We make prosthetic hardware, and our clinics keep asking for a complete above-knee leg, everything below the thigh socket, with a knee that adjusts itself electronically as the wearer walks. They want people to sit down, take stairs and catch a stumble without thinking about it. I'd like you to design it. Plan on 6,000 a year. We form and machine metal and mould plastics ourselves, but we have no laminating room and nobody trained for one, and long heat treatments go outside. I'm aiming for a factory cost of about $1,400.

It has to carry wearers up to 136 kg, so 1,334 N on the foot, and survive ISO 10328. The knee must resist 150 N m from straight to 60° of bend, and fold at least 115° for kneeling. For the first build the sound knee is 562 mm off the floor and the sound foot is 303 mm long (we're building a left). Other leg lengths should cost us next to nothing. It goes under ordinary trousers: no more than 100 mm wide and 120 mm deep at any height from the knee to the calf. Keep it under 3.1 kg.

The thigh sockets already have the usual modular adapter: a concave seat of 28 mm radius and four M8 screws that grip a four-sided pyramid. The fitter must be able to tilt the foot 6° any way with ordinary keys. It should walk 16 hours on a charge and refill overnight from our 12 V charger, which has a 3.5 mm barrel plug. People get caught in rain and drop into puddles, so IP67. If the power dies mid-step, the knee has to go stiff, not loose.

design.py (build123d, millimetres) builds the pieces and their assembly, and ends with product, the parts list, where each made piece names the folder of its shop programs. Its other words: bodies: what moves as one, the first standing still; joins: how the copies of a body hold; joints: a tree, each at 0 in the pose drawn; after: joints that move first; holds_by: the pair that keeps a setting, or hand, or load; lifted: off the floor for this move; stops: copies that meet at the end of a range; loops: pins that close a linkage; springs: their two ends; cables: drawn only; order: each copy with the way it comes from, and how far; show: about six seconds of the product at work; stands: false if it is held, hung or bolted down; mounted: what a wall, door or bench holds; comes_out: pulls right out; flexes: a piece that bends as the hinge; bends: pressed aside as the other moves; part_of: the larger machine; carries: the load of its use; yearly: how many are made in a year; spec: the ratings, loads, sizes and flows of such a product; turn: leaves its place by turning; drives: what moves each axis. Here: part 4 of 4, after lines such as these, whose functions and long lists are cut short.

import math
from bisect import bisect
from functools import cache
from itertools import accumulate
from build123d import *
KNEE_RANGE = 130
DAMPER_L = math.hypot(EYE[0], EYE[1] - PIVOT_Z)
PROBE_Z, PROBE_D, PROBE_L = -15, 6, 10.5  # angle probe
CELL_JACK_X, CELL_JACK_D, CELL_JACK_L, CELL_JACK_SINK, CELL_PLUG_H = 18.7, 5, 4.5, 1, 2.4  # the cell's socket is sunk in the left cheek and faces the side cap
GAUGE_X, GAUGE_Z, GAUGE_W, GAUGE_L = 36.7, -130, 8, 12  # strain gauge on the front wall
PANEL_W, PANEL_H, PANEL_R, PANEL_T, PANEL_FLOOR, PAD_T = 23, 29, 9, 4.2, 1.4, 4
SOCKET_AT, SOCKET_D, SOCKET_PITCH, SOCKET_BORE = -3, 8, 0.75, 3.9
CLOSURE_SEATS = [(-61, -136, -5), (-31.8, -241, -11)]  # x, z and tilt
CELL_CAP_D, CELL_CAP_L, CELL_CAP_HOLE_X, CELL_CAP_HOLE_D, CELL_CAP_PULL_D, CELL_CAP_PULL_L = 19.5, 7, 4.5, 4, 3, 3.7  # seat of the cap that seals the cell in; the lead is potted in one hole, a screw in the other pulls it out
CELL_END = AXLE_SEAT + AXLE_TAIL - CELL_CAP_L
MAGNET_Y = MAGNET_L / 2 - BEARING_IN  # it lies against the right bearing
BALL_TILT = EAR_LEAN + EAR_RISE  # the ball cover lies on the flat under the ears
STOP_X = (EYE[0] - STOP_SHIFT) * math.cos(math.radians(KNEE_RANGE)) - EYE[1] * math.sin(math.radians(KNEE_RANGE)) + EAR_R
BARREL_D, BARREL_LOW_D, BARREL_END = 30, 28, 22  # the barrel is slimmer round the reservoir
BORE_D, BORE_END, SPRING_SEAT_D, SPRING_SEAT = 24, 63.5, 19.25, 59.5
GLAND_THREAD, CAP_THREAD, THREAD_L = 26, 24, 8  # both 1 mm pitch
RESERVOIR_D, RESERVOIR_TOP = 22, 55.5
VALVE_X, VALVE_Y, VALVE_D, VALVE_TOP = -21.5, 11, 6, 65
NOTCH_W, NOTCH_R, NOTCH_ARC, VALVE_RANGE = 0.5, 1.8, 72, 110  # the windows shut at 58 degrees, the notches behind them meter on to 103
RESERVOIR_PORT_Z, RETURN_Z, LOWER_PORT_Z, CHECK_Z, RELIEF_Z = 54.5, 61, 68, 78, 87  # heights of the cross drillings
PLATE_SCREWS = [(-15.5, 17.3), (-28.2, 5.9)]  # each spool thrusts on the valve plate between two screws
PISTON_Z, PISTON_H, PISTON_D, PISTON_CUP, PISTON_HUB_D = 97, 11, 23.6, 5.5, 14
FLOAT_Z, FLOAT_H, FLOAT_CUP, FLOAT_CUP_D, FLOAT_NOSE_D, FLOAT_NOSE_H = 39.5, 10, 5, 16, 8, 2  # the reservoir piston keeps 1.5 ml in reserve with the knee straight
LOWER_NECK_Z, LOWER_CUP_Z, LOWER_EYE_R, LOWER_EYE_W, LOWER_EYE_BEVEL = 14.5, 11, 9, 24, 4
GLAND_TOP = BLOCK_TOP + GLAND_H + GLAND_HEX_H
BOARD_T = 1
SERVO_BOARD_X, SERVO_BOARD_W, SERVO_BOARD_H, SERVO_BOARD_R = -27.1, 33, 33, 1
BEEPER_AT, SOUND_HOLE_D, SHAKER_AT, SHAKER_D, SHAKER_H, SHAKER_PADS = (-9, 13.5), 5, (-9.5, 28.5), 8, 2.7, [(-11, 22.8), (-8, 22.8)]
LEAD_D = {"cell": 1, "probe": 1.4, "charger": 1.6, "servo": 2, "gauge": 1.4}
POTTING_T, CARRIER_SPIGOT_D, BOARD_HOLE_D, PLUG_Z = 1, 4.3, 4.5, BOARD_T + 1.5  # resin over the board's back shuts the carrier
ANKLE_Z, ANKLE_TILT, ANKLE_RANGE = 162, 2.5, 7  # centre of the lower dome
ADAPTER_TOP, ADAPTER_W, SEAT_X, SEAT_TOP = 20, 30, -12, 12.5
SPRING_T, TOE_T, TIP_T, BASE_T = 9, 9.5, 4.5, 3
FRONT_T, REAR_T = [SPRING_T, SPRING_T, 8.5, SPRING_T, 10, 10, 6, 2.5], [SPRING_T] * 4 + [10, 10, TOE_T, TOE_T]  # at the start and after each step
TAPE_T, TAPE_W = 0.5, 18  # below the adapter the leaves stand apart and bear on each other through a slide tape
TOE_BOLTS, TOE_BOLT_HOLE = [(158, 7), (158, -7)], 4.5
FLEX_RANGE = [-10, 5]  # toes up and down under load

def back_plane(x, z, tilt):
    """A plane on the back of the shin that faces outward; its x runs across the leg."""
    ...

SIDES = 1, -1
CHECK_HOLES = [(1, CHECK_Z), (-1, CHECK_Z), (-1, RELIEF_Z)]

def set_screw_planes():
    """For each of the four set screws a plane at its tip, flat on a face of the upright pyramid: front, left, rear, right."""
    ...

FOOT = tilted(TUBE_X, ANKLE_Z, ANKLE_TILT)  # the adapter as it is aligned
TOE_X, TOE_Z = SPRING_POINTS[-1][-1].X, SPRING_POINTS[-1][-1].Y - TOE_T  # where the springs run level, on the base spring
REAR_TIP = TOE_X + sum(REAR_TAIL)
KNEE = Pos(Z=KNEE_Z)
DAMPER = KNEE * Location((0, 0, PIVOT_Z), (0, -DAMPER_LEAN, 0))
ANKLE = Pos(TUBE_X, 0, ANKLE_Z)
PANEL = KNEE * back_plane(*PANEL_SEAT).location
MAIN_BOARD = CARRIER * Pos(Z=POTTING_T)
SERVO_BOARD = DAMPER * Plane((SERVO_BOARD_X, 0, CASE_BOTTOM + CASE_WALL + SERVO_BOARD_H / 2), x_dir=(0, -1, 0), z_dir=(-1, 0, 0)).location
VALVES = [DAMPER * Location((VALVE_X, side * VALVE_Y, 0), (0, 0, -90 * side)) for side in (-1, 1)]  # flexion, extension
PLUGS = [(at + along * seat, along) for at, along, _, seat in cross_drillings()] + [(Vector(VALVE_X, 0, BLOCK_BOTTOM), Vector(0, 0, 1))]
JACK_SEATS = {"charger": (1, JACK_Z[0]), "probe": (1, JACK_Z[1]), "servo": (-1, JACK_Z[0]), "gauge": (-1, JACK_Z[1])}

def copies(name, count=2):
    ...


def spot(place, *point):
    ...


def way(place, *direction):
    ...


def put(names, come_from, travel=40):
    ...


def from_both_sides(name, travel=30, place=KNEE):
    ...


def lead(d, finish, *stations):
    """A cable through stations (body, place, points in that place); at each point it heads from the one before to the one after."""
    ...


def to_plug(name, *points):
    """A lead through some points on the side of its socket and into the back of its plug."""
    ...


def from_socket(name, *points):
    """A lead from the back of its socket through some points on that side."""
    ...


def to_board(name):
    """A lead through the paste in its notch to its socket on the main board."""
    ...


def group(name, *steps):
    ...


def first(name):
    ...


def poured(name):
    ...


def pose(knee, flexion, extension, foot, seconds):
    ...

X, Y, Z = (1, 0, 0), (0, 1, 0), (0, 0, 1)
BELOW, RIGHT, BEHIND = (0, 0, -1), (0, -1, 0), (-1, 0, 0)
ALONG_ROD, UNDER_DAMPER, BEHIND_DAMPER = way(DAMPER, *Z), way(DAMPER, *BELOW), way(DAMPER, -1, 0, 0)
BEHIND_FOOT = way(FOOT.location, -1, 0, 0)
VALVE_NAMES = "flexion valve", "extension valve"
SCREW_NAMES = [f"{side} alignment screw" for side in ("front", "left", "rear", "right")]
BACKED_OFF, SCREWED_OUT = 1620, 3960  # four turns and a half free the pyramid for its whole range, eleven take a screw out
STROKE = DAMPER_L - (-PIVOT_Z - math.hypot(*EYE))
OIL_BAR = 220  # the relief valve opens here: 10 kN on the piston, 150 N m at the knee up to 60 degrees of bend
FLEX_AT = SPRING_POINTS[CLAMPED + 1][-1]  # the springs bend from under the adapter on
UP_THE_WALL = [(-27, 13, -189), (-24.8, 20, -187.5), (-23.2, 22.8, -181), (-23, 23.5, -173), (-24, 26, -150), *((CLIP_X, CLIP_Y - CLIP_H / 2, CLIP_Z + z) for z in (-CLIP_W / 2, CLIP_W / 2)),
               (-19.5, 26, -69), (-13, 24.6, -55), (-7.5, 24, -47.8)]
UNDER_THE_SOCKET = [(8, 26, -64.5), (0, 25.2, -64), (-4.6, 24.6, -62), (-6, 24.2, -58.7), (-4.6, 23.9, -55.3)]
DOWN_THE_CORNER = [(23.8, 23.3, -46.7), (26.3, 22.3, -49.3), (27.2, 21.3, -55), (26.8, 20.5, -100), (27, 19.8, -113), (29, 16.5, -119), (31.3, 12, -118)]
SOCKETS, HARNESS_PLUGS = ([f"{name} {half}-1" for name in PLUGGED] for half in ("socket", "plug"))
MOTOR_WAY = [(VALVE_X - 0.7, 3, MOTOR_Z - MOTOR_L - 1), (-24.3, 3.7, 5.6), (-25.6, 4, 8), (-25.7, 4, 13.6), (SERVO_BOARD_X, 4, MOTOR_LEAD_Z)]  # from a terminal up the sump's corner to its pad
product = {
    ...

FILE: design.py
    "joints": [
        {"name": "knee", "type": "hinge", "on": "head", "moves": "shin", "at": spot(KNEE, 0, 0, 0), "axis": Y, "range": [0, KNEE_RANGE], "lifted": True, "holds_by": "load"},
        {"name": "damper pivot", "type": "hinge", "on": "shin", "moves": "damper", "at": spot(DAMPER, 0, 0, 0), "axis": Y},
        {"name": "piston", "type": "slide", "on": "damper", "moves": "rod", "at": spot(DAMPER, 0, 0, GLAND_TOP), "axis": ALONG_ROD, "range": [-STROKE - 0.5, 0.5]},
        {"name": "reservoir", "type": "slide", "on": "damper", "moves": "reservoir piston", "at": spot(DAMPER, 0, 0, FLOAT_Z), "axis": ALONG_ROD,
         "range": [BARREL_END + THREAD_L - FLOAT_Z, RESERVOIR_TOP - FLOAT_Z - FLOAT_H - FLOAT_NOSE_H], "holds_by": "load"},
        *({"name": name, "type": "hinge", "on": "damper", "moves": name, "at": spot(place, 0, 0, RETURN_Z), "axis": ALONG_ROD, "range": [0, VALVE_RANGE]} for name, place in zip(VALVE_NAMES, VALVES)),
        *({"name": name, "type": "screw", "on": "shin", "moves": name, "at": spot(ANKLE * tip.location, 0, 0, 0), "axis": list(tip.z_dir), "pitch": 1.25, "range": [0, SCREWED_OUT], "comes_out": True}
          for name, tip in zip(SCREW_NAMES, set_screw_planes())),
        {"name": "ankle", "type": "ball", "on": "shin", "moves": "foot", "at": spot(ANKLE, 0, 0, 0), "axis": Z, "lifted": True,
         "range": {"tilt": [ANKLE_TILT - ANKLE_RANGE, ANKLE_TILT + ANKLE_RANGE], "lean": [-ANKLE_RANGE, ANKLE_RANGE], "turn": [-ANKLE_TILT, ANKLE_TILT]},
         "after": dict.fromkeys(SCREW_NAMES, BACKED_OFF), "holds_by": ["Alignment screw-1", "Foot adapter-1"]},
        # Both leaves bend along their whole length
        {"name": "foot flex", "type": "hinge", "on": "foot", "moves": "sole", "at": [FLEX_AT.X, 0, FLEX_AT.Y], "axis": Y, "range": FLEX_RANGE, "flexes": "Rear spring-1", "lifted": True},
    ],
    "bends": [["Slide tape-1", "Base spring-1"]],  # the tape bends with its leaf as the sole rises
    "loops": [{"between": ["rod", "head"], "at": spot(DAMPER, 0, 0, DAMPER_L), "axis": Y}],
    # Under load the bumpers give until the nose lies on the rims of their cups, one degree past this stop
    "stops": [{"joint": "knee", "at": 0, "between": ["Knee head-1", "Extension bumper-1"]}, {"joint": "knee", "at": KNEE_RANGE, "between": ["Flexion stop-1", "Frame-1"]}],
    "springs": [{"copy": "Extension spring-1", "from": ["damper", spot(DAMPER, 0, 0, SPRING_SEAT)], "to": ["rod", spot(DAMPER, 0, 0, PISTON_Z + PISTON_CUP)]},
                {"copy": "Reservoir spring-1", "from": ["damper", spot(DAMPER, 0, 0, LOWER_CUP_Z)], "to": ["reservoir piston", spot(DAMPER, 0, 0, FLOAT_Z + FLOAT_CUP)]},
                # The front leaf's tip reaches the sole through the rear leaf, on which it slides
                *({"copy": name, "from": ["foot", spot(FOOT.location, SEAT_X - k * SPRING_T, 0, SEAT_TOP)], "to": ["sole", [tip, 0, TOE_Z + middle]]}
                  for name, k, tip, middle in (("Front spring-1", 0.5, TOE_X, TOE_T + TAPE_T + FRONT_T[-1] / 2), ("Rear spring-1", 1.5, REAR_TIP, TIP_T / 2)))],
    # The hip swings the knee; the motors only set the two valves.
    "drives": [{"joint": name, "by": [f"Gearmotor-{k + 1}", f"Gearmotor shaft-{k + 1}"], "rated": 0.03, "peak": 0.12, "speed": 600} for k, name in enumerate(VALVE_NAMES)],
    # Rails. Charger: 12 V 0.5 A from the socket to the main board's step-down converter and charger (4.2 V 0.3 A), through a diode that keeps the cell's voltage off the socket.
    # Cell: 3.6 V, 1.1 A at most, through a 2 A fuse to both boards. 3.3 V 0.1 A: a regulator on the main board; 2.5 V: one on the servo board.
    # Both gearmotors (0.5 A stalled): a driver chip each on the servo board, on the cell's rail through the servo harness, pulsed down to 3 V.
    # Spool angles: two 3-axis Hall sensors on the servo board. Knee angle: probe, 3.3 V, sine and cosine to two analogue inputs of the main board.
    # All three read the field's direction all round, so a magnet may be glued at any angle; the zeros are stored at the final test.
    # Load on the shin: strain gauge on the frame's front wall, 3.3 V, to the main board's amplifier. Vibration motor: 3 V 0.07 A, a transistor of the main board.
    # There is no brake or stop button. If the cell's rail or the data line fails, the servo board turns the flexion valve to its safety setting from a 0.22 F capacitor.
    # A spool that lags its command shows a failing motor: the knee then stays in that setting and warns by beeper and vibration.
    "cables": [
        lead(LEAD_D["cell"], "red plastic", ("shin", KNEE, *((CELL_CAP_HOLE_X, CELL_END + y, 0) for y in (0, CELL_CAP_L - 2)), (5.3, 34.5, 0), (7.5, 35.4, 0), (10.5, 35.3, 0), (13.4, 34.2, 0),
                                             (CELL_JACK_X - CELL_JACK_D / 2, 32.7, 0))),  # cell, a flat lead: plus, minus, thermistor
        lead(LEAD_D["cell"], "red plastic", ("shin", KNEE, (CELL_JACK_X, 27, -CELL_JACK_D / 2), (19.5, 26.7, -9), (20, 26.6, -24), (23, 25.5, -33), (28, 22.8, -39), (32, 20, -50), (32.5, 21, -74),
                                             (32.3, 21, -83)), to_board("cell")),
        lead(LEAD_D["probe"], "black plastic", ("shin", KNEE, (STOP_X + PROBE_L - 1.5, MAGNET_Y, PROBE_Z - PROBE_D / 2), (36.3, -4.5, -22.5)),
             to_plug("probe", (35.5, 10, -27), (30.5, 18.5, -32), (25, 23, -38), (23.6, 25.8, -45), (23, 26.2, -56), (18.5, 26.5, -62.5), *UNDER_THE_SOCKET)),  # angle probe: supply, ground, sine, cosine
        lead(LEAD_D["probe"], "black plastic", from_socket("probe", (23.6, 22.6, -53.8), (25.2, 19.5, -51.5), (26, 15, -44), (27.5, 9, -36), (30, 0, -31), (31.7, -6.8, -31.5)), to_board("probe")),
        lead(LEAD_D["charger"], "red plastic", ("shin", PANEL, (-1.5, SOCKET_AT, PANEL_FLOOR - 11), (-2.7, SOCKET_AT, PANEL_FLOOR - 13)), to_plug("charger", (-30.5, 6.5, -187), *UP_THE_WALL)),  # charging socket: two cores
        lead(LEAD_D["charger"], "red plastic", from_socket("charger", *DOWN_THE_CORNER), to_board("charger")),
        lead(LEAD_D["servo"], "black plastic", ("damper", SERVO_BOARD, *((0, z - SERVO_BOARD_H / 2, PLUG_Z) for z in (0.6, -4))), ("damper", DAMPER, (-29.7, -4.5, 3)),
             to_plug("servo", *UP_THE_WALL)),  # servo harness: cell rail, ground, two data lines
        lead(LEAD_D["servo"], "black plastic", from_socket("servo", *DOWN_THE_CORNER), to_board("servo")),
        lead(LEAD_D["gauge"], "grey plastic", ("shin", KNEE, (GAUGE_X - 1, -GAUGE_W / 2, GAUGE_Z)),
             to_plug("gauge", (33, 13, -128), (25.5, 23, -116), (20, 26.5, -88), (15, 26.8, -70), *UNDER_THE_SOCKET)),  # strain gauge: four cores
        lead(LEAD_D["gauge"], "grey plastic", from_socket("gauge", (23.6, 24, -54.8), (25.6, 24.2, -59), (28.6, 23.3, -71), (31.3, 21.4, -82.5)), to_board("gauge")),
        *(lead(0.5, colour, ("shin", MAIN_BOARD, (x, y + 2, BOARD_T + 0.8), (x, y, BOARD_T))) for (x, y), colour in zip(SHAKER_PADS, ("red plastic", "blue plastic"))),  # vibration motor
        *(lead(0.7, colour, ("damper", DAMPER, *((x, side * VALVE_Y + pole * y, z) for x, y, z in MOTOR_WAY))) for side in SIDES for pole, colour in zip(SIDES, ("red plastic", "black plastic"))),
    ],
    "order": [
        *(group(name, first(f"Valve spool-{k + 1}"), put(f"Spool ring-{k + 1}", ALONG_ROD, 12), put(f"Spool bearing-{k + 1}", UNDER_DAMPER, 14)) for k, name in enumerate(VALVE_NAMES)),
        group("reservoir piston", first("Reservoir piston-1"), put("Reservoir ring-1", ALONG_ROD, 12)),
        group("lower cap", first("Lower cap-1"), *from_both_sides("Pivot bush", 14), put("Lock ring-1", ALONG_ROD, 14)),
        group("rod", first("Piston-1"), put("Piston ring-1", ALONG_ROD, 14), put("Piston seal-1", ALONG_ROD, 14), put("Guide band-1", UNDER_DAMPER, 8), put("Piston rod-1", ALONG_ROD, 12)),
        group("gland", first("Gland-1"), put("Rod guide-1", ALONG_ROD, 16), put("Rod wiper-1", ALONG_ROD, 6), put("Rod seal-1", UNDER_DAMPER, 12), put("Seal clip-1", UNDER_DAMPER, 6),
              put("Back-up ring-1", UNDER_DAMPER, 8), put("Bore ring-1", UNDER_DAMPER, 8)),
        # The motors are soldered to their board on the bench, and the three go into the case together
        group("servo unit", first("Servo case-1"), put(["Servo board-1", *copies("Gearmotor"), *copies("Gearmotor shaft")], ALONG_ROD), poured("Harness potting-1"),
              put(copies("Coupler"), ALONG_ROD, 12)),
        group("damper", first("Damper body-1"), *from_both_sides("Check valve", 24), put("Relief valve-1", RIGHT, 24),
              *(put(f"Check plug-{k + 1}", (0, side, 0), 12) for k, (side, _) in enumerate(CHECK_HOLES)),
              *(put(f"Port plug-{k + 1}", way(DAMPER, *-along), 10) for k, (_, along) in enumerate(PLUGS)),
              *(put(f"@{name}", UNDER_DAMPER, 45) for name in VALVE_NAMES), put("Valve plate-1", UNDER_DAMPER, 30), put(copies("Plate screw", 2 * len(PLATE_SCREWS)), UNDER_DAMPER, 30),
              put(copies("Spool magnet"), UNDER_DAMPER, 25), put("@reservoir piston", UNDER_DAMPER),
              put("Extension spring-1", ALONG_ROD, 70), put("@rod", ALONG_ROD, 35), put("@gland", ALONG_ROD, 75), put("Rod eye-1", ALONG_ROD, 12),
              # Here the damper is filled with oil under vacuum, its rod out and the reservoir piston held by the setting rod; that is no step of its own
              put(copies("Sealing ring"), BEHIND_DAMPER, 10), put(copies("Fill screw"), BEHIND_DAMPER, 14),
              # The setting rod comes out, and only now the spring puts the shut-in oil under pressure
              put("Reservoir spring-1", UNDER_DAMPER), put("@lower cap", UNDER_DAMPER, 15), put("@servo unit", UNDER_DAMPER, 65), put(copies("Case screw"), UNDER_DAMPER, 60)),

        group("knee head", first("Knee head-1"), put(["Knee bearing cup-2", "Knee bearing needles-2"], RIGHT, 22), put("Angle magnet-1", Y),
              put(["Knee bearing cup-1", "Knee bearing needles-1"], Y, 22), *from_both_sides("Ear bush", 20),
              put(copies("Flexion stop"), (-1, 0, 0), 12), put(copies("Stop screw"), (-1, 0, 0), 12),
              put("@damper", (-1, 0, 0), 60), put("Rod pin-1", Y, 55), put("Pin screw-1", BEHIND_DAMPER, 12),
              put("Ball cover-1", way(Rot(Y=BALL_TILT), 1, 0, -0.3), 50), put(copies("Cover screw"), way(Rot(Y=BALL_TILT), *BELOW), 14)),
        # The leads of the five sockets are plugged into the board first. The paste cures before the resin is poured, with the board's back up
        group("electronics", first("Main board-1"), put("Vibration motor-1", BEHIND, 10), put("Board carrier-1", BEHIND, 10), put("Sound membrane-1", BEHIND, 10),
              poured("Board seal-1"), poured("Board potting-1")),
        # The cell's lead is drawn through the cap and potted before it gets its plug
        group("cell cap", first("Cell cap-1"), put("Cap ring-1", Y, 8), poured("Lead potting-1")),
        group("tube adapter", first("Tube-1"), put("Receiver-1", BELOW, 20)),
        group("foot", first("Rear spring-1"), put("Slide tape-1", (1, 0, 1), 10), put("Front spring-1", (1, 0, 1), 30), put("Foot adapter-1", way(FOOT.location, *X), 30),
              put("Bolt plate-1", BEHIND_FOOT, 12), put(copies("Foot bolt"), BEHIND_FOOT, 45), put("Base spring-1", BELOW, 20), put(copies("Toe bolt", len(TOE_BOLTS)), BELOW), put(copies("Toe nut", len(TOE_BOLTS)), Z, 14),
              put("Heel wedge-1", Y, 50), put("Foot shell-1", (0.5, 0, -1), 200)),
        first("Frame-1"), put(copies("Extension bumper"), Z), put("Angle probe-1", BEHIND, 70), put("Strain gauge-1", (-1, 0, 0.6), 130),
        *({"put": [f"Cable clip-{k + 1}"], "path": [[0, -12 * side, 0], [-60, 0, 30]]} for k, side in enumerate(SIDES)),
        put("@electronics", (-1, 0, 0.15), 110), put(copies("Carrier screw"), BEHIND, 100), put("Cell socket-1", RIGHT, 12),
        *({"put": [socket], "path": [[0, -4 * side, 0], [-70, 0, 0]]} for socket, (side, _) in zip(SOCKETS, JACK_SEATS.values())),
        put("Rear panel-1", way(PANEL, *Z), 15), put("Charging socket-1", way(PANEL, *Z), 20), put("Flap-1", way(PANEL, *Z), 15),
        put("@knee head", ALONG_ROD, 220), put(copies("Thrust washer"), Z), put("Knee axle-1", RIGHT, 75), put("Axle ring-1", Y, 10), put("Pivot axle-1", Y, 65), *from_both_sides("Pivot screw"),
        put("Cell pad-1", Y, 75), put("Axle liner-1", Y, 75), put("Cell-1", Y, 75), put("@cell cap", Y, 12), put("Cell plug-1", Y, 10), put(HARNESS_PLUGS, BEHIND, 60),
        *from_both_sides("Side cap", 15), put("@tube adapter", BELOW, 50), put(copies("Clamp screw"), RIGHT),
        put("@foot", BELOW, 25), *(put(f"Alignment screw-{k + 1}", tip.z_dir, 20) for k, tip in enumerate(set_screw_planes())),
        put("Guard-1", X, 130), *(put(f"Closure-{k + 1}", back_plane(*seat).z_dir, 12) for k, seat in enumerate(CLOSURE_SEATS)),
    ],
    "show": [pose(15, 90, 0, 3, 0.7), pose(3, 90, 0, -6, 0.6), pose(62, 0, 0, 0, 0.8), pose(0, 0, 55, 0, 0.8), pose(125, 80, 0, 0, 1.7), pose(0, 0, 0, 0, 1.4)],
    "carries": [{"on": ["Foot shell-1"], "newtons": 1334, "way": Z}],
    # Water: the cell lies behind an O-ring in the blind axle, the main board is potted in its carrier, the servo case is sealed on, and the plugs and the charging socket are sealed ones.
    "spec": {"size": [300, None, 595], "grams": 2820, "volts": 3.6, "run_hours": 16, "ip": 67, "loads": [{"in": "Damper body-1", "bar": OIL_BAR}],
             "flows": [{"of": "hydraulic oil", "bar": OIL_BAR, "in": spot(DAMPER, VALVE_X, side * VALVE_Y, VALVE_TOP + 1.5), "out": spot(DAMPER, VALVE_X, 0, RETURN_Z),
                        "open": {name: 0}, "shut": {name: VALVE_RANGE}, "bore": 2} for name, side in zip(VALVE_NAMES, (-1, 1))]},
}
